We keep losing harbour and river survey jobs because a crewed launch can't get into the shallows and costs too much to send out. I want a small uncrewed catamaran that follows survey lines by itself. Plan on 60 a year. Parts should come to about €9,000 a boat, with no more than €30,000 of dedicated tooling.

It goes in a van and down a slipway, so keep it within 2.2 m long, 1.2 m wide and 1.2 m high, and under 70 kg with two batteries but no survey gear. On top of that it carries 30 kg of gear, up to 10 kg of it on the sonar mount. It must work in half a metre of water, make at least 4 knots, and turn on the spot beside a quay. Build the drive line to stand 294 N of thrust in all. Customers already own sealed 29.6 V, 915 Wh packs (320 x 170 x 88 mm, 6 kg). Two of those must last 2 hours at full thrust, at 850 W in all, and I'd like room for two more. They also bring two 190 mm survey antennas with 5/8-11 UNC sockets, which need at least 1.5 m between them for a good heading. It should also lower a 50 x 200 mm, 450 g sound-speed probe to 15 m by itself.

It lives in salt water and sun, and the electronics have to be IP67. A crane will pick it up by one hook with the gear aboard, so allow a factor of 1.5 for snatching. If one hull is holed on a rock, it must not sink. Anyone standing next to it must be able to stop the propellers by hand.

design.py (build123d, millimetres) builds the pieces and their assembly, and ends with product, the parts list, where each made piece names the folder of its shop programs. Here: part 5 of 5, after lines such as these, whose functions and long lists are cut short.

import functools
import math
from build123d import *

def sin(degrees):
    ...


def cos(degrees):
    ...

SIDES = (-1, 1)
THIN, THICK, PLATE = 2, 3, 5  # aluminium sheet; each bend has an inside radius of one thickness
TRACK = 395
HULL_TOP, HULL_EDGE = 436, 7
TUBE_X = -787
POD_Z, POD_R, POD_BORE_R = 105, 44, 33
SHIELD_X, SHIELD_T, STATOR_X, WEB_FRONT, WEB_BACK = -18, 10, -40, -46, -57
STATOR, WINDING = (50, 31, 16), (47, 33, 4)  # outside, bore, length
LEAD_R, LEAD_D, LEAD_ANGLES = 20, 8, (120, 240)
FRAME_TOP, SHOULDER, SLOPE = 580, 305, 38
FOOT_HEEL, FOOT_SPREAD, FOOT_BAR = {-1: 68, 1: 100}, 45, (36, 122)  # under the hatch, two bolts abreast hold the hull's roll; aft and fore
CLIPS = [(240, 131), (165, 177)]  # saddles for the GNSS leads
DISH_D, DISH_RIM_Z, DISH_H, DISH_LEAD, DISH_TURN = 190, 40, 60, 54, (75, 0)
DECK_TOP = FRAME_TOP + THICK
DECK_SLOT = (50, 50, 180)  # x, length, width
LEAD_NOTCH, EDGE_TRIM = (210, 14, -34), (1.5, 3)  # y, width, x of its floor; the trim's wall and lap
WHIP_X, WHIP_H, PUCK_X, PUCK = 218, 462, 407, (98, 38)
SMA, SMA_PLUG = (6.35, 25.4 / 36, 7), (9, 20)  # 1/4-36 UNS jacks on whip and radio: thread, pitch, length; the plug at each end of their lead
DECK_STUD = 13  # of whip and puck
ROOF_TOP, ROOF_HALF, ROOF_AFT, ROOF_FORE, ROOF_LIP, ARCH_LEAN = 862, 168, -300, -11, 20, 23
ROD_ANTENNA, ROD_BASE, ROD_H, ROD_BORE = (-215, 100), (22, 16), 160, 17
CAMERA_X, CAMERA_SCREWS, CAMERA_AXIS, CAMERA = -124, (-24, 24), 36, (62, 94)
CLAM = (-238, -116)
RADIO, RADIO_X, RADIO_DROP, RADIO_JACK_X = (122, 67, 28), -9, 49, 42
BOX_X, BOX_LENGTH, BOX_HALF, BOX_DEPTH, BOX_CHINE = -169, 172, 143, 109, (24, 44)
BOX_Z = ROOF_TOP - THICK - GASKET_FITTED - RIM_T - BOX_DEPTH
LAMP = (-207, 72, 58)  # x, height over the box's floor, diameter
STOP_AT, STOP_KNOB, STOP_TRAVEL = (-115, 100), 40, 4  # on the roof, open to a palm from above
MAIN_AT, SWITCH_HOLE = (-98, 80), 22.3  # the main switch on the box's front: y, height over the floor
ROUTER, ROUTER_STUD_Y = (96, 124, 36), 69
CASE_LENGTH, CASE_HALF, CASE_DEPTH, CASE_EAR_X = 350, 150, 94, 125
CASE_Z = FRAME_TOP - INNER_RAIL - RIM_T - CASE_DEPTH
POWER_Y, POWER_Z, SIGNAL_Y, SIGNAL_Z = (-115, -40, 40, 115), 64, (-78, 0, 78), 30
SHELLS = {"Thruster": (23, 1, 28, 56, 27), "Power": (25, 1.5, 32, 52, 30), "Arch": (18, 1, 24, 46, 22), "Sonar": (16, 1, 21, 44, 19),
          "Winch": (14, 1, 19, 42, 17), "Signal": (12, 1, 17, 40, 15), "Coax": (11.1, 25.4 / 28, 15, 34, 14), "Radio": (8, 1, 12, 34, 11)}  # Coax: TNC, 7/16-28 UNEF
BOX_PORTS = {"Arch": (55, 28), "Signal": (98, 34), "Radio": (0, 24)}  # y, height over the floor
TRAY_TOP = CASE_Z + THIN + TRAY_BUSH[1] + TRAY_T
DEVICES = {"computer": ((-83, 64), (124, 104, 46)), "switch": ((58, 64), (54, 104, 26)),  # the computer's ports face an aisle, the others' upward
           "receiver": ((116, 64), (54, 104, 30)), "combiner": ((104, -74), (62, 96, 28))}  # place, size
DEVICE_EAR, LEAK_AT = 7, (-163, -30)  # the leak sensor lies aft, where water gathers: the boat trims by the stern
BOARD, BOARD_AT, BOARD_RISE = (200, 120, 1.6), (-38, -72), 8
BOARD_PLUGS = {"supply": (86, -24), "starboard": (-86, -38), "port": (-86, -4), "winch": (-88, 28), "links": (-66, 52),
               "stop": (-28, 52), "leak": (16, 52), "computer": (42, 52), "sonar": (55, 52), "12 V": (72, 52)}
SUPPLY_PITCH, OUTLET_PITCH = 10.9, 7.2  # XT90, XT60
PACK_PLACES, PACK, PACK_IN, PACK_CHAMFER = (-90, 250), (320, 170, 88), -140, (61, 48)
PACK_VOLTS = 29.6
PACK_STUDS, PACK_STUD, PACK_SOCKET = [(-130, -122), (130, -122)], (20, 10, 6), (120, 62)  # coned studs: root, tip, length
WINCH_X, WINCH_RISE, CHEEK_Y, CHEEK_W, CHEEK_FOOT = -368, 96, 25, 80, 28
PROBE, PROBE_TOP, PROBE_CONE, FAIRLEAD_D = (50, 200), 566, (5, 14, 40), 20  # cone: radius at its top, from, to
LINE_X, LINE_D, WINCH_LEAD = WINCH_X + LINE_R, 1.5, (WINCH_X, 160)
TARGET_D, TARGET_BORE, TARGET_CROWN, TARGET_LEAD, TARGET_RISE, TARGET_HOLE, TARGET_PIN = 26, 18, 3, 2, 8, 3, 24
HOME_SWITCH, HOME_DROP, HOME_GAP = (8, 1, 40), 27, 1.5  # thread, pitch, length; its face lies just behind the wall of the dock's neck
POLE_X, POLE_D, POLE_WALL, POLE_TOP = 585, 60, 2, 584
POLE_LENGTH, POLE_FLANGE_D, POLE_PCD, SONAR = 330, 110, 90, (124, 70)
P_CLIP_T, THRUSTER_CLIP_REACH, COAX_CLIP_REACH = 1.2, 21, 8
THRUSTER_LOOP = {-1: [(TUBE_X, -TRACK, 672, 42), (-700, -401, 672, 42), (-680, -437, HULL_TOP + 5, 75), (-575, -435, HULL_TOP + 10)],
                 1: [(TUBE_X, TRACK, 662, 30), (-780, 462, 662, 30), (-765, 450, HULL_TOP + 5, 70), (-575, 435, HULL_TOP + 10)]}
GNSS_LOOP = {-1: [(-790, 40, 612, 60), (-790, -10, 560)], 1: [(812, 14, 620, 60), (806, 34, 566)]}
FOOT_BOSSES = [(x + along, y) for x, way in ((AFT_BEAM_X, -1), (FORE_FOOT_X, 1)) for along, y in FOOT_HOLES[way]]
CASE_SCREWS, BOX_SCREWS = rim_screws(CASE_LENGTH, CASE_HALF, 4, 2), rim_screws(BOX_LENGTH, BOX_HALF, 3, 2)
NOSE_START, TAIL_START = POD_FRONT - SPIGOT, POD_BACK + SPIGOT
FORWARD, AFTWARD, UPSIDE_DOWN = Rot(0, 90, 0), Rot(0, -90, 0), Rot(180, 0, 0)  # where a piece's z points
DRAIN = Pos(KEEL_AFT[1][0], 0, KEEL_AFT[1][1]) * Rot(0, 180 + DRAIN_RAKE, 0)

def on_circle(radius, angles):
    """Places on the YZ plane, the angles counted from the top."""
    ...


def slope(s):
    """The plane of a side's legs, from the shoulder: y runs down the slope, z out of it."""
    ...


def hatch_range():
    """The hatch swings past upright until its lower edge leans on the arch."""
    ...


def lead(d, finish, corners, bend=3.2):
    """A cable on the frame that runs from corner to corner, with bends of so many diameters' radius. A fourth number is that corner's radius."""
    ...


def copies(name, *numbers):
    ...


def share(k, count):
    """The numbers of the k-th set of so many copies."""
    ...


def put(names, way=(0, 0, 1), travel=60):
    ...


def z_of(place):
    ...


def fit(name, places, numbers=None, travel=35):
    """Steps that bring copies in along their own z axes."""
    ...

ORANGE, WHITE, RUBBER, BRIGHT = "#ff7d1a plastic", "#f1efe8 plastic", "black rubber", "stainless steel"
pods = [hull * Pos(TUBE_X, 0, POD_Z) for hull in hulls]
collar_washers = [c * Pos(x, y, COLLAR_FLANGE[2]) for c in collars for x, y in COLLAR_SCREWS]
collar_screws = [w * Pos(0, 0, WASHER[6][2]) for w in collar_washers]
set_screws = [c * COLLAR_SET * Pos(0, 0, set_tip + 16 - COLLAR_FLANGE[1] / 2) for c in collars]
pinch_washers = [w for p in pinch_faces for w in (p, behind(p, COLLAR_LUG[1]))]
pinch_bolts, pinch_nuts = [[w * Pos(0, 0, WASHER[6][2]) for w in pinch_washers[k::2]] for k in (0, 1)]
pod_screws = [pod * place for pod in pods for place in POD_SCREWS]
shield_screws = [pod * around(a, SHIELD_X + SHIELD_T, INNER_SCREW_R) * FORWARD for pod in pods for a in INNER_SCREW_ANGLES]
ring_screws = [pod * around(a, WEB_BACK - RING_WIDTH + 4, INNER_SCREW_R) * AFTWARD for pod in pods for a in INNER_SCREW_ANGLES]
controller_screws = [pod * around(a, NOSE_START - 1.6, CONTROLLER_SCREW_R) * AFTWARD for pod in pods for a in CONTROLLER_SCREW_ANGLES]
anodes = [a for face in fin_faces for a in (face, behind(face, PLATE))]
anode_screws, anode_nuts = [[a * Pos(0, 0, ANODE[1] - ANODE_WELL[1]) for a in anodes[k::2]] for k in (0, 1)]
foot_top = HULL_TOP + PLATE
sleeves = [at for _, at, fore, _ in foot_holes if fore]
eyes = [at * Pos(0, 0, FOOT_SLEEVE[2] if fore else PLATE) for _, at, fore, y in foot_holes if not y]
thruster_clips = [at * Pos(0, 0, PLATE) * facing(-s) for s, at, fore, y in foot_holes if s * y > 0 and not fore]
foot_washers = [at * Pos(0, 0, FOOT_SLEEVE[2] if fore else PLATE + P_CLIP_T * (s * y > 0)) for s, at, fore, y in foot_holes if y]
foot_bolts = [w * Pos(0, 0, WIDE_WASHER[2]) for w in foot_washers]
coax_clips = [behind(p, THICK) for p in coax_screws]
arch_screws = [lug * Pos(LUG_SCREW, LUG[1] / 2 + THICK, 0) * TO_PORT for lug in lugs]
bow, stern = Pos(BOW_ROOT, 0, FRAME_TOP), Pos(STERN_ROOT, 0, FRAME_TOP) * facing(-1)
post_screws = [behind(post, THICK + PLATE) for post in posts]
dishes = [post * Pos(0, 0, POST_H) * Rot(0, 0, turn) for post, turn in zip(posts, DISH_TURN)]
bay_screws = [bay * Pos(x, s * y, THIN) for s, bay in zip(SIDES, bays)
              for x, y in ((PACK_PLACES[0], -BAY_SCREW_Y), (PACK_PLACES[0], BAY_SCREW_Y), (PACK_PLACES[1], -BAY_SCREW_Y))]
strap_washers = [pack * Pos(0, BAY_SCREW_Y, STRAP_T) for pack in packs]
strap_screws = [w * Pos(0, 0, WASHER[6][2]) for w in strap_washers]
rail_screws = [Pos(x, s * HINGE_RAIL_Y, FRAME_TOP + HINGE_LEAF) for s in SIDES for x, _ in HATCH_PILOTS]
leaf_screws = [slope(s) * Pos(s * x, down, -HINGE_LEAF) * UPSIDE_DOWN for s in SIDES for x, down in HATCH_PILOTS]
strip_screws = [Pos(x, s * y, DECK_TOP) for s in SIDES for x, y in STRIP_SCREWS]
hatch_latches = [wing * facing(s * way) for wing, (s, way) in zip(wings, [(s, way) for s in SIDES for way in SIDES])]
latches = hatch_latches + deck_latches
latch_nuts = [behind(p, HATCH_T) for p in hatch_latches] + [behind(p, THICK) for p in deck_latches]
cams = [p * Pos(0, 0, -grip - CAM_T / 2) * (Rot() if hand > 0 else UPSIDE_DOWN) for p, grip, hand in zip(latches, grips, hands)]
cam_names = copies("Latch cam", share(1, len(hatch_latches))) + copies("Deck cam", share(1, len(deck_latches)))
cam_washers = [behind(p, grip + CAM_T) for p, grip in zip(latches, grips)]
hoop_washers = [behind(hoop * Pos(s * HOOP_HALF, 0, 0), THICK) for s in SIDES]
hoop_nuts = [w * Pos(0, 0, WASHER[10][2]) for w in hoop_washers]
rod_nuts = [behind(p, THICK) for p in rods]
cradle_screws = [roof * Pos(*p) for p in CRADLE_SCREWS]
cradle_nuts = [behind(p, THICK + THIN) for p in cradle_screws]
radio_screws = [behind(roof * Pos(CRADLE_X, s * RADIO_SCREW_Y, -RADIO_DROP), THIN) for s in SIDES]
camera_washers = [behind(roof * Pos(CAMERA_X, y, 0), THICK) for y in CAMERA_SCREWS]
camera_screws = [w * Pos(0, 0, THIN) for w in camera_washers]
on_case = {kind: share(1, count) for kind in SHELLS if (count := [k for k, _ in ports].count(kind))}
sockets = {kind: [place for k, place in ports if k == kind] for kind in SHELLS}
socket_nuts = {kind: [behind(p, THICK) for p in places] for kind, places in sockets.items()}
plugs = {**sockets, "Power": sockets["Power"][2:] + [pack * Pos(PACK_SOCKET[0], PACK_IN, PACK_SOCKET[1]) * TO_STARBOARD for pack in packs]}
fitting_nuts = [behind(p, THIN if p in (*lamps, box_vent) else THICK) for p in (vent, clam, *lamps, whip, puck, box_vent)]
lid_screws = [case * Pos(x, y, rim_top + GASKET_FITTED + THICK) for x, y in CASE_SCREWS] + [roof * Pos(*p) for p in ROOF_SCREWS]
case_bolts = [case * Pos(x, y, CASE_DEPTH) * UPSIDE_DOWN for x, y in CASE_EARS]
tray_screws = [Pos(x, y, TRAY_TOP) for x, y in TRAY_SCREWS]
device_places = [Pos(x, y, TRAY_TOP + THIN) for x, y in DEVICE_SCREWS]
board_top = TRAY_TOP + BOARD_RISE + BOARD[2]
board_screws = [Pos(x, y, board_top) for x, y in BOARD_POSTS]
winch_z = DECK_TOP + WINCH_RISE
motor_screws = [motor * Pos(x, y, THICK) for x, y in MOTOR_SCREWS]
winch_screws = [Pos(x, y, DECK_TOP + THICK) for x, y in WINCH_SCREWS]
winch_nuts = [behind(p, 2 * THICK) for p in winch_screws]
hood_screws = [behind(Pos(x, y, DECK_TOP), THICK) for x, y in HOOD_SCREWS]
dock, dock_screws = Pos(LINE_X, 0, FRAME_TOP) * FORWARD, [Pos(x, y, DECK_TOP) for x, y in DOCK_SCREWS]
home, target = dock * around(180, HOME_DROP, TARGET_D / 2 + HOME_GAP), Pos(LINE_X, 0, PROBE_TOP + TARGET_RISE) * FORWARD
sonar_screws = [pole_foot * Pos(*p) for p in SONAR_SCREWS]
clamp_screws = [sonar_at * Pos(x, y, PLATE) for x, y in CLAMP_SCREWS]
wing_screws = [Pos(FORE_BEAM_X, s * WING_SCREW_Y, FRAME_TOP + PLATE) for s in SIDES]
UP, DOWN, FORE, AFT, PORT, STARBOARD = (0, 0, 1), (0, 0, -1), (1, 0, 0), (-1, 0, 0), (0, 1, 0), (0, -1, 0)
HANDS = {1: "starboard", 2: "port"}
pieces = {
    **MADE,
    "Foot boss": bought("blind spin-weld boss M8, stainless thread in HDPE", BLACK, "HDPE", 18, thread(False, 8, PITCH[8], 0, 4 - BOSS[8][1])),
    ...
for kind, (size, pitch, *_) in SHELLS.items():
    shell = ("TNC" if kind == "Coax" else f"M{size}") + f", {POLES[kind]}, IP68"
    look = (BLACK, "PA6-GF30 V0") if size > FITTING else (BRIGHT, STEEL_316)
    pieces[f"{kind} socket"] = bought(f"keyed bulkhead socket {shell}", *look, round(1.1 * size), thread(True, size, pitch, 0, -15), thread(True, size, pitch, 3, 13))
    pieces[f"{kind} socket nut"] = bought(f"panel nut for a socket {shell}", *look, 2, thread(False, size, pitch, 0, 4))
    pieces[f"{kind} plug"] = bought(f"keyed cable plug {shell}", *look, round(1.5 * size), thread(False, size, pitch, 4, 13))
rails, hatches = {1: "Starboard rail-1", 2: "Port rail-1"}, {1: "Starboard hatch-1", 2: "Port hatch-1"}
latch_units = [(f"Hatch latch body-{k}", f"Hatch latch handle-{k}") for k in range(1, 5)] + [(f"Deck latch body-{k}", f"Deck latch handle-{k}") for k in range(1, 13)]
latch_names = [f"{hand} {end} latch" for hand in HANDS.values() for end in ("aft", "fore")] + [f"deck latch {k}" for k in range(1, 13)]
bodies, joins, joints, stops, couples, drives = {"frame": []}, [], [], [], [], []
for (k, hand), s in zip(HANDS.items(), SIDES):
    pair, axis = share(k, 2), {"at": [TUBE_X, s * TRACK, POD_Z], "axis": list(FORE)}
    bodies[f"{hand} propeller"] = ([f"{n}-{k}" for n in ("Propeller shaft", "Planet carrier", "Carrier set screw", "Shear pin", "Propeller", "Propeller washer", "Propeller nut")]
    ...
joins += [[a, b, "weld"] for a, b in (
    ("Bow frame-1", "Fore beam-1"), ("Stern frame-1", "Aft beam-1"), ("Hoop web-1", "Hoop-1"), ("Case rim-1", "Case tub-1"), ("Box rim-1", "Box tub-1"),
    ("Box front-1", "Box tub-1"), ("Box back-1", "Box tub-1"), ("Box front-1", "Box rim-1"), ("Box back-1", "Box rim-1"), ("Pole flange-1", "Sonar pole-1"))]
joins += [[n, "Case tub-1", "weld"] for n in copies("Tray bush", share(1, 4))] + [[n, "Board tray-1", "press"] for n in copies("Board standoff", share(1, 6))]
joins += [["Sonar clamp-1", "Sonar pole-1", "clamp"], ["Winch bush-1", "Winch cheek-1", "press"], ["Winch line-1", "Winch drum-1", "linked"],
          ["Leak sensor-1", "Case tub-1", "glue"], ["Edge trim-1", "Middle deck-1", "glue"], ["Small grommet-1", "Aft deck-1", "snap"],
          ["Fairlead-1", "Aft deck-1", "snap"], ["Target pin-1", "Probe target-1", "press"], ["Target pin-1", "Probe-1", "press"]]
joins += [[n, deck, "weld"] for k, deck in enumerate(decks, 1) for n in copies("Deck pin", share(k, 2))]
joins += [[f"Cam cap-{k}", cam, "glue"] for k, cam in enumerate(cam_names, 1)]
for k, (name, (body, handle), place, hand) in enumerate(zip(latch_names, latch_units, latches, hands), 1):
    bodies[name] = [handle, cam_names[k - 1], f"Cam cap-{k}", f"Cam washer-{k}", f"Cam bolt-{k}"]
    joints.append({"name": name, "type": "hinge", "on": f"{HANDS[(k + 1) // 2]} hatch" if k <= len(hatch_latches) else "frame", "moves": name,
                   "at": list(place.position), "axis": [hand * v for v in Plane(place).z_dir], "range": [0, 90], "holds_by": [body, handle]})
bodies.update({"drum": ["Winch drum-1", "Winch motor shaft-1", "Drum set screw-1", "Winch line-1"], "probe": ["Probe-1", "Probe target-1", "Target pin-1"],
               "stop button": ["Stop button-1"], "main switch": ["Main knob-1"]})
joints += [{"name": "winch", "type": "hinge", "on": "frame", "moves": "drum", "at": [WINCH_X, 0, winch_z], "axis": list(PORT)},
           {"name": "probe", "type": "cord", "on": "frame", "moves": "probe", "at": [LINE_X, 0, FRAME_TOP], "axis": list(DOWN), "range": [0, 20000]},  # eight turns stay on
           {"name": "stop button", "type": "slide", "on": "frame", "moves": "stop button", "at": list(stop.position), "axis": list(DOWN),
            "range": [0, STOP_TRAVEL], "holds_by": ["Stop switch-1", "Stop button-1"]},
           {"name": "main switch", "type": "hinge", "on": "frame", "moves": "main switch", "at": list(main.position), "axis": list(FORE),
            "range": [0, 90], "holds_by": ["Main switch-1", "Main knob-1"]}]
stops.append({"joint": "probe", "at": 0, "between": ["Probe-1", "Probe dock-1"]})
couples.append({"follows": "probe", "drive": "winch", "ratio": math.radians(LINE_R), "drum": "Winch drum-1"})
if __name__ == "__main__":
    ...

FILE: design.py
    drives.append({"joint": "winch", "by": ["Winch motor-1", "Winch motor shaft-1"], "rated": 3, "peak": 6, "speed": 60 * 6, "brake": True})

    def thruster_steps(k):
        pair = share(k, 2)

        def bearing(name, n):
            return [f"{name} bearing inner-{pair[n]}", f"{name} bearing outer-{pair[n]}"]

        return [
            {"group": f"shaft {k}", "steps": [put(f"Propeller shaft-{k}"), put(bearing("Shaft", 0), AFT, 90), put(bearing("Shaft", 1), FORE, 30)]},
            {"group": f"tail {k}", "steps": [
                put(f"Pod tail-{k}"), put(f"Shaft seal-{pair[0]}", FORE, 70), put(f"Shaft seal-{pair[1]}", FORE, 70), put(f"@shaft {k}", FORE, 120),
                put(f"Circlip-{k}", FORE, 25), put(f"O-ring-{pair[0]}", FORE, 25), put(f"Planet carrier-{k}", FORE, 20),
                put(f"Carrier set screw-{k}", UP, 25)]},
            {"group": f"rotor {k}", "steps": [
                put(f"Rotor shaft-{k}"), put(f"Motor rotor-{k}", AFT, 50), put(bearing("Motor", 0), AFT, 30), put(bearing("Motor", 1), FORE, 20),
                put(f"Sun gear-{k}", AFT, 20)]},
            {"group": f"shield {k}", "steps": [put(f"Motor shield-{k}"), put(copies("Lead grommet", pair), FORE, 20)]},
            {"group": f"nose {k}", "steps": [
                put(f"Pod nose-{k}"), put(f"O-ring-{pair[1]}", AFT, 20), put(f"Motor controller-{k}", AFT, 40), *fit("Controller screw", controller_screws, pair)]},
            {"group": f"thruster {k}", "steps": [
                put(f"Pod housing-{k}"), put(f"Thruster tube-{k}", UP, 20), put(f"Fin-{k}", DOWN, 20), put(f"Motor stator-{k}", FORE, 100),
                put(f"@rotor {k}", FORE, 120), put(f"@shield {k}", FORE, 70), *fit("Shield screw", shield_screws, share(k, 3), 75),
                put(f"Ring gear-{k}", AFT, 50), *fit("Ring screw", ring_screws, share(k, 3), 55), put(f"@tail {k}", AFT, 50), put(f"@nose {k}", FORE, 50),
                *fit("Pod screw", pod_screws, share(k, 8)), put(f"Disc spring-{pair[0]}", AFT), put(f"Shear pin-{k}", UP, 45), put(f"Propeller-{k}", AFT),
                put(f"Disc spring-{pair[1]}", AFT, 25), put(f"Propeller washer-{k}", AFT, 25), put(f"Propeller nut-{k}", AFT, 25), put(f"Strain relief-{k}", UP, 20),
                *fit("Anode", anodes, pair), *fit("Anode screw", anode_screws, [k]), *fit("Anode nut", anode_nuts, [k])]},
            {"group": f"hull {k}", "steps": [
                put(f"Pontoon-{k}"), put([f"Well-{k}", f"Vent pipe-{k}"], UP, 290),
                put(copies("Foot boss", share(k, len(FOOT_BOSSES))) + copies("Deck boss", share(k, 8)), UP, 35),
                {"put": [f"Hull foam-{k}"], "in_place": "poured"}, put(f"Hull vent-{k}", UP, 20), put(f"Drain plug-{k}", z_of(DRAIN), 25),
                put(f"Thruster collar-{k}"), *fit("Collar washer", collar_washers, share(k, 4), 70),
                *fit("Collar screw", collar_screws, share(k, 4), 70), put(f"@thruster {k}", DOWN, 520), *fit("Collar set screw", set_screws, [k]),
                *fit("Pinch washer", pinch_washers, pair), *fit("Pinch bolt", pinch_bolts, [k], 45), *fit("Pinch nut", pinch_nuts, [k]),
                put(f"Battery tray-{k}"), *fit("Bay screw", bay_screws, share(k, 3))]}]

    def latch_steps(numbers):
        """Each latch goes through its panel and is held by its nut; the cam follows once the panel is in place."""
        return [step for k in numbers for step in (put(list(latch_units[k - 1]), z_of(latches[k - 1]), 75), *fit("Latch nut", latch_nuts, [k], 70))]

    def cam_steps(numbers, travel, *beyond):
        way = [travel * v for v in z_of(cam_washers[numbers[0] - 1])]
        return ([{"put": [f"@cam {k}"], "path": [way, *beyond]} for k in numbers]
                + [{"put": copies(name, numbers), "path": [way, *beyond]} for name in ("Cam washer", "Cam bolt")])

    def frame_steps():
        steps = [put(["Fore beam-1"]), put(["Inner rail-1", "Inner rail-2", *rails.values()], AFT, 20), put("Aft beam-1", AFT, 20)]
        for k, s in zip(HANDS, SIDES):
            down_slope = (0, s * cos(SLOPE), -sin(SLOPE))
            steps += [put([f"Fore leg-{k}", f"Aft leg-{k}"], down_slope, 20), put([f"Fore stub-{k}", f"Aft stub-{k}"], down_slope, 20)]
        return steps + [put(copies("Foot", 1, 2) + copies("Fore foot", 1, 2), DOWN, 20), put(copies("Arch lug", share(1, 4))), put("Bow frame-1", FORE), put("Stern frame-1", AFT),
                        put(copies("Post pad", 1, 2) + copies("Root web", share(1, 4)), DOWN), put(copies("Rivet nut", share(1, 4)), DOWN, 25),
                        put(copies("Rivet nut", 5, 6) + copies("Hinge nut", share(1, 12)), UP, 25),
                        put(copies("Cable clip", share(1, 4)), DOWN)]

    def hatch_steps(k):
        under = z_of(leaf_screws[6 * k - 1])
        return [{"group": f"hatch {k}", "steps": [
            put(hatches[k]), put(copies("Hinge hatch leaf", share(k, 3)) + copies("Hinge rail leaf", share(k, 3)), under, 25),
            *fit("Leaf screw", leaf_screws, share(k, 6), 14), *latch_steps(share(k, 2))]}]

    roof_numbers = range(len(CASE_SCREWS) + 1, len(lid_screws) + 1)
    order = [
        *thruster_steps(1), *thruster_steps(2),
        {"group": "frame", "steps": frame_steps()},
        {"group": "board tray", "steps": [
            put("Board tray-1"), put(copies("Board standoff", share(1, 6)), DOWN, 20), put("Power board-1"), *fit("Board screw", board_screws),
            put(["Computer-1", "GNSS receiver-1", "Ethernet switch-1", "Pack combiner-1"]), *fit("Unit screw", device_places)]},
        {"group": "control case", "steps": [
            put("Case tub-1"), put(copies("Tray bush", share(1, 4)), UP, 120), put("Case end-1", AFT), put("Case front-1", FORE), put("Case rim-1"),
            put("Leak sensor-1", UP, 120), put("Vent-1", AFT, 20),
            *[step for kind, numbers in on_case.items()
              for step in fit(f"{kind} socket", sockets[kind], numbers) + fit(f"{kind} socket nut", socket_nuts[kind], numbers, 20)],
            *fit("Fitting nut", fitting_nuts, [1], 20), put("@board tray", UP, 120), *fit("Tray screw", tray_screws, travel=110),
            put("Case gasket-1"), put(copies("Gasket spacer", share(1, len(CASE_SCREWS))), UP, 10), put("Case lid-1"),
            *fit("Lid screw", lid_screws, share(1, len(CASE_SCREWS))), put(copies("Sealing cap", 1, 2), AFT, 20)]},
        *[{"group": f"hood wall {k}", "steps": [put(f"Hood wall-{k}"), put(copies("Hood nut", share(k, 2)), UP, 10)]} for k in (1, 2)],
        {"group": "hood", "steps": [put("Hood-1"), put("@hood wall 1", AFT), put("@hood wall 2", DOWN, 220)]},
        {"group": "cheek", "steps": [put("Winch cheek-1"), put("Winch bush-1", PORT, 20)]},
        {"group": "aft deck", "steps": [
            put("Aft deck-1"), put(copies("Deck pin", 1, 2), DOWN, 15), put(["Fairlead-1", "Small grommet-1"], UP, 15), put("Probe dock-1", DOWN),
            *fit("Dock screw", dock_screws), put("Home switch-1", AFT), put("Home switch nut-1", AFT, 30), put("Winch cheek-2"), *fit("Winch screw", winch_screws, [3, 4]),
            *fit("Winch nut", winch_nuts, [3, 4]), put(["Winch motor-1", "Winch motor shaft-1"], PORT, 120), *fit("Winch motor screw", motor_screws),
            put("Winch drum-1", STARBOARD, 100), put("Drum set screw-1"), {"put": ["Winch line-1"], "in_place": "wound"}, put("@cheek", STARBOARD, 30),
            *fit("Winch screw", winch_screws, [1, 2]), *fit("Winch nut", winch_nuts, [1, 2]),
            put("@hood", UP, 220), *fit("Hood screw", hood_screws), *latch_steps(range(5, 9))]},
        {"group": "middle deck", "steps": [
            put("Middle deck-1"), put(copies("Deck pin", 3, 4), DOWN, 15), put(copies("Coax clamp screw", 1, 2)), put(copies("Coax clamp", 1, 2), DOWN),
            put(copies("Coax clamp nut", 1, 2), DOWN), put("Edge trim-1", AFT, 35), *latch_steps(range(9, 13))]},
        {"group": "fore deck", "steps": [
            put("Fore deck-1"), put(copies("Deck pin", 5, 6), DOWN, 15), put(["Whip antenna-1", "Puck antenna-1"], UP, 25),
            *fit("Fitting nut", fitting_nuts, [5, 6]), *latch_steps(range(13, 17))]},
        *[{"group": f"cam {k}", "steps": [put(name), put(f"Cam cap-{k}", z_of(cam * FORWARD), 20)]} for k, (name, cam) in enumerate(zip(cam_names, cams), 1)],
        {"group": "hoop", "steps": [put("Hoop-1"), put("Hoop web-1", DOWN, 180), put(copies("Hoop collar", 1, 2), DOWN, 35)]},
        {"group": "radio box", "steps": [
            put("Box tub-1"), put(copies("Router stud", 1, 2), UP, 130), put("Box front-1", FORE), put("Box back-1", AFT), put("Box rim-1"),
            put(["Navigation lamp-1", "Green lens-1"], STARBOARD, 20), put(["Navigation lamp-2", "Red lens-1"], PORT, 20), put("Vent-2", DOWN, 20),
            *fit("Fitting nut", fitting_nuts, [3, 4, 7], 20),
            put([f"{kind} socket-{len(sockets[kind])}" for kind in BOX_PORTS], FORE, 35),
            {"put": [f"{kind} socket nut-{len(sockets[kind])}" for kind in BOX_PORTS], "path": [[-20, 0, 0], [0, 0, 130]]},
            put(["Main switch-1", "Main knob-1"], FORE, 50), put("Switch nut-2", AFT, 40),
            put("Router-1", UP, 130), put(copies("Router nut", 1, 2), UP, 130), put("Box gasket-1"), put(copies("Gasket spacer", roof_numbers), UP, 10),
            put([f"{kind} plug-{len(plugs[kind])}" for kind in BOX_PORTS], FORE, 20)]},
        {"group": "arch", "steps": [
            put("Arch-1"), put("@hoop"), *fit("Hoop washer", hoop_washers), *fit("Hoop nut", hoop_nuts),
            put(["Rod antenna base-1", "Rod antenna-1"], UP, 25), put(["Rod antenna base-2", "Rod antenna-2"], UP, 25), *fit("Antenna nut", rod_nuts),
            put("Camera-1", AFT, 200), *fit("Camera washer", camera_washers), *fit("Camera screw", camera_screws),
            put("Camera lead entry-1", UP, 25), *fit("Fitting nut", fitting_nuts, [2]),
            put(["Stop switch-1", "Stop button-1"], UP, 50), put("Switch nut-1", DOWN, 40),
            put("@radio box", DOWN, 300), *fit("Lid screw", lid_screws, roof_numbers, 14),
            {"put": ["Radio cradle-1"], "path": [[0, 0, -20], [200, 0, 0]]}, *fit("Cradle screw", cradle_screws, travel=14), *fit("Cradle nut", cradle_nuts),
            put("Correction radio-1", FORE, 150), *fit("Radio screw", radio_screws)]},
        {"group": "sonar clamp", "steps": [put("Sonar clamp-1"), put("Sonar plate-1"), *fit("Clamp screw", clamp_screws)]},
        {"group": "sonar", "steps": [put("Sonar pole-1"), put("Pole flange-1", DOWN), put("Sonar-1", DOWN), *fit("Sonar screw", sonar_screws)]},
        {"group": "probe", "steps": [put("Probe-1"), put("Probe target-1", UP, 30), put("Target pin-1", PORT, 30)]},
        *hatch_steps(1), *hatch_steps(2),
        *[{"group": f"pack {k}", "steps": [put(f"Battery-{k}"), *fit("Power plug", plugs["Power"], [k + 2], 20)]} for k in HANDS],
        {"group": "centre body", "steps": [
            put("@frame"), put("@control case", DOWN, 200), *fit("Case bolt", case_bolts),
            *[step for kind in ("Arch", "Signal") for step in fit(f"{kind} plug", plugs[kind], on_case[kind], 20)],
            *[{"put": [name], "path": [[0, -s * 40, 0], [0, 0, 80]]} for name, s in zip(("Starboard strip-1", "Port strip-1"), SIDES)],
            *fit("Strip screw", strip_screws, travel=14), put("@arch", UP, 300), *fit("Arch screw", arch_screws),
            # The decks go in under the arch, and come out the same way once their leads are unplugged: the whip's at both ends, the puck's and
            # the winch's at the case. The case also comes out downward by itself, for a change of fuses
            {"put": ["@aft deck"], "path": [[0, 0, 45], [-110, 0, 0], [0, 0, 75], [-150, 0, 0], [0, 0, 300]]},
            {"put": ["@middle deck"], "path": [[0, 0, 10], [220, 0, 0], [0, 0, 80]]}, put("@fore deck", UP, 80),
            *cam_steps(range(5, 17), 200),
            {"put": ["Antenna plug-1"], "path": [[0, 0, -30], [60, 0, 0], [0, 0, -300]]}, {"put": ["Antenna plug-2"], "path": [[0, 0, -12], [0, 60, 0], [300, 0, 0]]},
            *[step for kind in ("Winch", "Coax") for step in fit(f"{kind} plug", plugs[kind], on_case[kind], 20)]]},
        put("@hull 1"), put("@centre body", UP, 200), put("@hull 2", DOWN, 220), *fit("Foot sleeve", sleeves, travel=12), *fit("Lifting eye", eyes),
        *fit("Thruster cable clamp", thruster_clips), *fit("Foot washer", foot_washers), *fit("Foot bolt", foot_bolts),
        put(copies("Antenna post", 1, 2)), *fit("Post screw", post_screws), put(["GNSS antenna-1", "GNSS bumper-1"], UP, 30), put(["GNSS antenna-2", "GNSS bumper-2"], UP, 30),
        put("@sonar clamp"), *fit("Wing screw", wing_screws), put("@sonar", DOWN, 80), put("Index screw-1", PORT, 20),
        *fit("Pinch washer", pinch_washers, share(2, 4)), *fit("Pinch bolt", pinch_bolts, [3, 4], 40), *fit("Pinch nut", pinch_nuts, [3, 4]),
        put("@probe", DOWN, 130), *fit("Thruster plug", plugs["Thruster"], travel=20), *fit("Sonar plug", plugs["Sonar"], travel=20),
        *[{"put": [f"@pack {k}"], "path": [[0, 0, PACK_STUD[2] + 2], [0, s * 360, 0]]} for k, s in zip(HANDS, SIDES)],
        {"put": copies("Battery strap", 1, 2), "in_place": "threaded"}, *fit("Strap washer", strap_washers), *fit("Strap screw", strap_screws),
        *fit("Power plug", plugs["Power"], [1, 2], 20),
        put("@hatch 1", z_of(slope(-1)), 90), put("@hatch 2", z_of(slope(1)), 90), *fit("Rail screw", rail_screws, travel=14),
        *cam_steps([1], 14, [-600, 0, 0]), *cam_steps([2], 14, [600, 0, 0]), *cam_steps([3], 14, [-600, 0, 0]), *cam_steps([4], 14, [600, 0, 0]),
    ]

    # Supply rails
    #   29.6 V (33.6 V full), 31 A and 37 A peak, which one pack may carry alone: each through its own 40 A fuse, 50 A plugs and an ideal diode in the
    #   combiner, then its main switch, a 40 A fuse and an XT90 plug (45 A) to the power board, on 6 mm2 a pole all the way. A chopper there burns the
    #   propellers' braking energy from 36 V on, behind a slow 2 A fuse and a thermal cut-off. All that hangs on this rail bears 60 V, the fuses 58 V.
    #   29.6 V switched: four transistors ramp it up once the relays have closed, and cut it before they open. Two 30 A relays behind 20 A fuses
    #   feed the thrusters (14 A each, 17 A peak); a third behind 3 A feeds the winch (1.3 A). The watchdog reads each stage back, and won't arm on a stuck one.
    #   12 V, 3 A, case: converter on the power board, behind a 5 A fuse; computer, receiver, switch and, through a resetting fuse, the stop loop (1.8 A).
    #   12 V, 3 A, arch: a second converter behind the same fuse; router, radio, camera and lamps (1.8 A).
    #   12 V, 0.6 A, sonar: a third converter, proof against a short, behind a 1 A fuse of its own; the sonar alone (0.42 A).
    #   5 V, 0.1 A: regulator on the case's 12 V; watchdog, chopper, RS-485 drivers and leak sensor.
    # Loads and inputs
    #   Thruster motors: the controller in each pod's nose drives the three phases and reads the Hall sensors and its leak probe; its 9 mm cable
    #   (2 x 2.5 mm2 and an RS-485 pair) runs up the tube to a thruster socket. There is no brake.
    #   Winch: driver, encoder and brake are in the gearmotor; a 6 mm cable (supply and RS-485) reaches the winch socket. The home switch in the dock
    #   goes to that driver, which zeroes its count there, seats the probe at low current and sets the brake.
    #   Stop button: in series with the coils of all three relays and with the four transistors' drive, through the arch's orange power lead.
    #   Main switch: to the combiner's enable input, through the same lead; off, nothing behind the combiner is live.
    #   GNSS antennas: coax to the receiver. Puck: coax to the computer. Whip: coax to the correction radio, plugged at both ends. Rod antennas: to the router.
    #   Sonar: green lead (its own 12 V and Ethernet). Camera and lamps: from the router. Leak sensor: to the power board. There is no fan.
    end_x, power_z, signal_z = CASE_LENGTH / 2 + THICK, CASE_Z + POWER_Z, CASE_Z + SIGNAL_Z
    plug_x, tail_x = {kind: end_x + shell[3] for kind, shell in SHELLS.items()}, end_x - 15
    front_x, router_top = BOX_X + BOX_LENGTH / 2 + THICK, BOX_Z + THIN + ROUTER[2]
    box_plug = {kind: (front_x + SHELLS[kind][3], y, BOX_Z + z) for kind, (y, z) in BOX_PORTS.items()}
    box_tail = {kind: (front_x - 15, *at[1:]) for kind, at in box_plug.items()}
    face_x, notch_x, notch_y = DEVICES["computer"][0][0] + DEVICES["computer"][1][0] / 2, LEAD_NOTCH[2] - 7, LEAD_NOTCH[0]
    switch_x, receiver_x, motor_back = DEVICES["switch"][0][0], DEVICES["receiver"][0][0], CHEEK_Y + THICK + 108
    router_fore, router_aft = BOX_X + ROUTER[0] / 2, BOX_X - ROUTER[0] / 2
    pad = {name: (BOARD_AT[0] + x, BOARD_AT[1] + y) for name, (x, y) in BOARD_PLUGS.items()}
    top = {name: TRAY_TOP + size[2] for name, (_, size) in DEVICES.items()}
    clip_z, coax_z = foot_top + P_CLIP_T + 4.3, FRAME_TOP - P_CLIP_T - 1.8
    RED, BLUE, GREEN, LEAD_ORANGE = "#b8241c rubber", "#2a5db0 rubber", "#7be02a rubber", "#f0561e rubber"

    def from_board(d, finish, name, height, *corners):
        return lead(d, finish, [(*pad[name], board_top), (*pad[name], height), *corners])

    PACK_LEAD, MAIN_WIRE, THRUSTER_WIRE = 13, 5.5, 3.6  # 2 x 6 mm2 in a sheath; single silicone wires of 6 and of 2.5 mm2

    cables = [{"d": LINE_D, "finish": "#d8c21f rubber",
               "through": [[body, [LINE_X, 0, z], list(DOWN)] for body, z in (("frame", winch_z), ("frame", FRAME_TOP), ("probe", PROBE_TOP + TARGET_RISE - TARGET_CROWN))]}]
    for s, pod, end, dish in zip(SIDES, pods, (stern, bow), dishes):
        y = s * TRACK
        cables.append(lead(9, RUBBER, [(TUBE_X, y, POD_Z + 6), *THRUSTER_LOOP[s], *[(x, y + s * (FOOT_SPREAD - THRUSTER_CLIP_REACH), clip_z) for x in (-540, -400)],
                                       (-395, s * 250, 460), (-390, s * POWER_Y[-1], power_z), (-plug_x["Thruster"], s * POWER_Y[-1], power_z)]))
        for d, finish, (across, up) in zip((5, 3), (RED, BLUE), on_circle(LEAD_R, LEAD_ANGLES)):  # phases; Hall sensors
            cables.append(lead(d, finish, [(pod * Pos(x, across, up)).position for x in (NOSE_START - 1.6, STATOR_X + STATOR[2] + WINDING[2])]))
        cables.append(lead(5, RUBBER, [*[(dish * Pos(DISH_LEAD, 0, z)).position for z in (8, -14)], *GNSS_LOOP[s],
                                       (end * Pos(CLIPS[0][0] + 24, CLIPS[0][1] - 14, -THICK - 5)).position, (end * Pos(CLIPS[1][0] - 25, CLIPS[1][1] + 15, -THICK - 5)).position,
                                       (s * 575, s * 185, 520), (s * 420, s * SIGNAL_Y[-1], signal_z), (s * plug_x["Coax"], s * SIGNAL_Y[-1], signal_z)]))
        cables += [lead(3, RUBBER, [(ROD_ANTENNA[0], s * ROD_ANTENNA[1], ROOF_TOP - 16), (ROD_ANTENNA[0], s * ROD_ANTENNA[1], 768), (-200, s * ROUTER[1] / 2, 768)]),
                   lead(3, RED, [(LAMP[0], s * (BOX_HALF - 12), BOX_Z + LAMP[1]), (-195, s * 40, BOX_Z + LAMP[1]), (-195, s * 40, router_top)])]
    for pole, finish in zip(SIDES, (RED, RUBBER)):
        ys, apart, combiner = [y + 4 * pole for y in POWER_Y], 4 * pole, top["combiner"]
        inlet, outlet = pad["supply"][0] + pole * SUPPLY_PITCH / 2, pad["port"][0] - pole * OUTLET_PITCH / 2
        cables += [lead(MAIN_WIRE, finish, corners) for corners in (
            [(-tail_x, ys[1], power_z), (-110, ys[1], power_z), (-60, ys[1] - 20, power_z), (84, ys[1] - 20, power_z), (84, ys[1] - 20, combiner)],
            [(-tail_x, ys[2], power_z), (-140, ys[2], power_z), (-90, ys[2] - 14, 546), (98, ys[1] - 20, 546), (98, ys[1] - 20, combiner)],
            [(tail_x, ys[0], power_z), (145, ys[0], power_z), (114, ys[0] + 6, power_z), (114, ys[0] + 6, combiner)],
            [(tail_x, ys[3], power_z), (122 - apart, ys[3], power_z), (122 - apart, -36, power_z), (122 - apart, -36, combiner)],
            [(inlet, pad["supply"][1], board_top), (inlet, pad["supply"][1], 536 - apart), (96 - apart, pad["supply"][1], 536 - apart), (96 - apart, pad["supply"][1], combiner)])]
        cables += [lead(THRUSTER_WIRE, finish, corners) for corners in (
            [(outlet, pad["starboard"][1], board_top), (outlet, pad["starboard"][1], power_z - apart), (-tail_x, POWER_Y[0], power_z - apart)],
            [(outlet, pad["port"][1], board_top), (outlet, pad["port"][1], 536), (outlet, 60, 536), (outlet, POWER_Y[-1] - apart, power_z), (-tail_x, POWER_Y[-1] - apart, power_z)])]
    pack_y, pack_z = TRACK + PACK_IN - SHELLS["Power"][3], HULL_TOP + THIN + PACK_SOCKET[1]
    pack_x = {s: PACK_PLACES[1] + s * PACK_SOCKET[0] for s in SIDES}
    cables += [
        # Each pack's lead hangs in a loop, so that the pack can be drawn out before it is unplugged
        *[lead(PACK_LEAD, RUBBER, [(pack_x[s], s * pack_y, pack_z), (pack_x[s], s * 161, pack_z), *loop, (loop[1][0], s * POWER_Y[-1], power_z),
                                   (plug_x["Power"], s * POWER_Y[-1], power_z)])
          for s, loop in ((-1, [(190, -161, 400), (305, -150, 400)]), (1, [(415, 161, 395), (300, 125, 395)]))],
        lead(10, GREEN, [(POLE_X, 0, POLE_TOP - POLE_LENGTH + 9), (POLE_X, 0, 560), (POLE_X - 10, -10, 620), (POLE_X - 6, 72, 620), (POLE_X - 6, 72, 505),
                         (330, POWER_Y[1], power_z), (plug_x["Sonar"], POWER_Y[1], power_z)]),
        lead(8, LEAD_ORANGE, [box_plug["Arch"], (-6, *box_plug["Arch"][1:]), (18, 150, 596), (76, 156, 596), (76, notch_y, 611), (notch_x, notch_y, 611),
                              (notch_x, notch_y, 536), (345, notch_y, 536), (345, POWER_Y[2], 536), (260, POWER_Y[2], power_z), (plug_x["Arch"], POWER_Y[2], power_z)]),
        lead(8, LEAD_ORANGE, [box_plug["Signal"], (-14, *box_plug["Signal"][1:]), (26, notch_y, 621), (notch_x - 10, notch_y, 621), (notch_x - 10, notch_y, 526),
                              (262, notch_y, 526), (275, 170, 470), (275, 0, 470), (240, 0, signal_z), (plug_x["Signal"], 0, signal_z)]),
        lead(5, RUBBER, [box_plug["Radio"], (0, *box_plug["Radio"][1:]), (0, 0, ROOF_TOP - RADIO_DROP)]),
        # The whip's lead has a service loop under each deck, and the puck's hangs slack: the fore deck lifts 150 before they are unplugged
        lead(4, "#b5b5b0 rubber", [(RADIO_JACK_X, 0, ROOF_TOP - RADIO_DROP - SMA_PLUG[1]), (RADIO_JACK_X, 0, 760), (DECK_SLOT[0] - 5, 0, 570), (-20, 10, 570), (-20, -58, 570),
                                   *[(clip * Pos(x, COAX_CLIP_REACH, FRAME_TOP - coax_z)).position for clip, xs in zip(coax_clips, ((-32, 10.4), (20,))) for x in xs],
                                   (180, 22, coax_z - 4), (310, 22, 565), (310, 0, 525), (WHIP_X, 0, 525), (WHIP_X, 0, DECK_TOP - DECK_STUD - SMA_PLUG[1])]),
        lead(5, RUBBER, [(PUCK_X, 0, DECK_TOP - DECK_STUD), (PUCK_X, 0, 545), (435, SIGNAL_Y[0], 525), (435, SIGNAL_Y[0], 430), (380, SIGNAL_Y[0], 430),
                         (330, SIGNAL_Y[0], signal_z), (plug_x["Coax"], SIGNAL_Y[0], signal_z)]),
        lead(6, RUBBER, [(WINCH_X, motor_back, winch_z), (WINCH_X, WINCH_LEAD[1] + 2, winch_z), (WINCH_X, WINCH_LEAD[1] + 2, signal_z),
                         (-290, SIGNAL_Y[-1], signal_z), (-plug_x["Winch"], SIGNAL_Y[-1], signal_z)]),
        lead(3, RUBBER, [(home * Pos(0, 0, HOME_SWITCH[2])).position, (WINCH_X - 16, 0, FRAME_TOP - HOME_DROP), (WINCH_X - 16, 120, FRAME_TOP - HOME_DROP),
                         (WINCH_X, WINCH_LEAD[1] - 3.5, FRAME_TOP - HOME_DROP), (WINCH_X, WINCH_LEAD[1] - 3.5, winch_z - 14), (WINCH_X, motor_back, winch_z - 14)]),
        lead(5, RUBBER, [(CAMERA_X - 21.5, 0, ROOF_TOP + 26), (-168, 0, ROOF_TOP + 26), (-170, 78, ROOF_TOP + 4), (CLAM[0], 78, ROOF_TOP + 4), (CLAM[0], CLAM[1] + 9, ROOF_TOP + 4)]),
        lead(4, BLUE, [(*CLAM, ROOF_TOP - 12), (*CLAM, 790), (CLAM[0], -30, 766), (router_aft, -30, 766)]),
        lead(6, RED, [box_tail["Arch"], (router_fore, *box_tail["Arch"][1:])]),
        lead(4, BLUE, [box_tail["Signal"], (-140, *box_tail["Signal"][1:]), (-140, ROUTER[1] / 2, 770)]),
        lead(4, BLUE, [box_tail["Radio"], (router_fore, *box_tail["Radio"][1:])]),
        lead(3, RED, [(*STOP_AT, ROOF_TOP - 34), (*STOP_AT, 800), (-110, 59, 800), (-110, 59, 775), (front_x - 15, 59, 775)]),
        lead(3, RED, [(front_x - 34, MAIN_AT[0], BOX_Z + MAIN_AT[1]), (-130, MAIN_AT[0], BOX_Z + MAIN_AT[1]), (-110, 51, 800), (-110, 51, 775), (front_x - 15, 51, 775)]),
        lead(3, RED, [(tail_x, POWER_Y[2], power_z - 5), (148, POWER_Y[2], power_z - 5), (130, -50, 512), (130, -50, top["combiner"])]),
        from_board(4, RED, "winch", 500, (-149, -20, 500), (-149, SIGNAL_Y[-1], signal_z), (-tail_x, SIGNAL_Y[-1], signal_z)),
        from_board(3, BLUE, "links", 548, (-136, POWER_Y[0] + 6, 544), (-tail_x, POWER_Y[0] + 6, power_z + 3)),
        from_board(3, BLUE, "links", 548, (-136, POWER_Y[-1] - 6, 544), (-tail_x, POWER_Y[-1] - 6, power_z + 3)),
        from_board(3, RED, "stop", 526, (135, POWER_Y[2] + 5, 512), (tail_x, POWER_Y[2] + 5, power_z)),
        from_board(2, RUBBER, "leak", 500, (-50, -5, 498), (-140, -5, 488), (*LEAK_AT, 484), (*LEAK_AT, CASE_Z + THIN + 4)),
        from_board(3, BLUE, "computer", 504, (4, 36, 504), (face_x, 36, 496)),
        from_board(3, RED, "12 V", 520, (receiver_x - 12, 22, 520), (receiver_x - 12, 22, top["receiver"])),
        from_board(3, RED, "12 V", 516, (switch_x - 18, 20, 516), (switch_x - 18, 20, top["switch"])),
        from_board(3, RED, "12 V", 508, (10, 60, 504), (face_x, 60, 496)),
        from_board(3, RED, "12 V", 524, (135, POWER_Y[2] - 4, 524), (tail_x, POWER_Y[2] - 4, power_z)),
        from_board(3, RED, "sonar", 532, (136, -24, 532), (150, POWER_Y[1] + 5, power_z), (tail_x, POWER_Y[1] + 5, power_z)),
        # Network leads and coax run straight for 25 mm or more at each port, the length of a booted plug
        lead(5, BLUE, [(face_x, 100, 482), (face_x + 43, 100, 482), (face_x + 43, 100, 538), (switch_x, 100, 538), (switch_x, 100, top["switch"])]),
        lead(5, BLUE, [(receiver_x - 12, 80, top["receiver"]), (receiver_x - 12, 80, 540), (switch_x, 80, 540), (switch_x, 80, top["switch"])]),
        lead(4, BLUE, [(switch_x, 40, top["switch"]), (switch_x, 40, 540), (146, 0, 540), (146, 0, signal_z), (tail_x, 0, signal_z)]),
        lead(4, BLUE, [(switch_x, 60, top["switch"]), (switch_x, 60, 548), (144, POWER_Y[1] - 4, 548), (144, POWER_Y[1] - 4, power_z), (tail_x, POWER_Y[1] - 4, power_z)]),
        lead(3, RUBBER, [(tail_x, SIGNAL_Y[-1], signal_z), (152, SIGNAL_Y[-1], signal_z), (152, SIGNAL_Y[-1], 534), (receiver_x + 14, SIGNAL_Y[-1], 534),
                         (receiver_x + 14, SIGNAL_Y[-1], top["receiver"])]),
        lead(3, RUBBER, [(-tail_x, SIGNAL_Y[0], signal_z), (-148, SIGNAL_Y[0], signal_z), (-146, -2, 512), (20, -2, 532), (receiver_x - 12, 50, 534),
                         (receiver_x - 12, 50, top["receiver"])]),
        lead(3, RUBBER, [(tail_x, SIGNAL_Y[0], signal_z), (148, SIGNAL_Y[0], signal_z), (142, -10, 502), (18, -4, 498), (16, 20, 488), (face_x, 20, 488)]),
    ]

    product = {
        "name": "Uncrewed survey catamaran",
        "yearly": 60,
        "pieces": pieces,
        "bodies": bodies,
        "joins": joins,
        "joints": joints,
        "stops": stops,
        "couples": couples,
        "drives": drives,
        "tools": [{"on": "Middle deck-1", "at": [0, 0, DECK_TOP], "payload_kg": 30},  # the whole payload, of which the pole takes a third at most
                  {"on": "Sonar clamp-1", "at": [POLE_X, 0, POLE_TOP - POLE_LENGTH], "payload_kg": 10}],
        "balances": True,  # it floats, at about z = 310
        "digs": bodies["probe"],
        "cables": cables,
        "order": order,
        "carries": [{"on": ["Fore deck-1", "Middle deck-1"], "newtons": 300}],
        "show": [{"move": {"starboard propeller": 1080, "port propeller": 1080}, "seconds": 1.5, "steady": True},
                 {"move": {"starboard propeller": 1800, "port propeller": 360}, "seconds": 1, "steady": True},
                 {"move": {"winch": 450}, "seconds": 1},
                 {"move": {"winch": 0, **{name: 90 for name in latch_names[:len(hatch_latches)]}}, "seconds": 1},
                 {"move": {f"{hand} hatch": hatch_range() for hand in HANDS.values()}, "seconds": 1.2},
                 {"move": {f"{hand} hatch": 0 for hand in HANDS.values()}, "seconds": 1}],
        "spec": {"size": [2000, 1080, 1065], "grams": 68000,  # the boat alone; sonar, winch, hood and probe are its payload
                 "volts": PACK_VOLTS, "watts": 850, "run_hours": 2, "ip": 67,  # at full thrust, on two packs
                 "loads": [{"on": f"Propeller shaft-{k}", "newtons": 147, "way": list(FORE)} for k in HANDS]},
    }
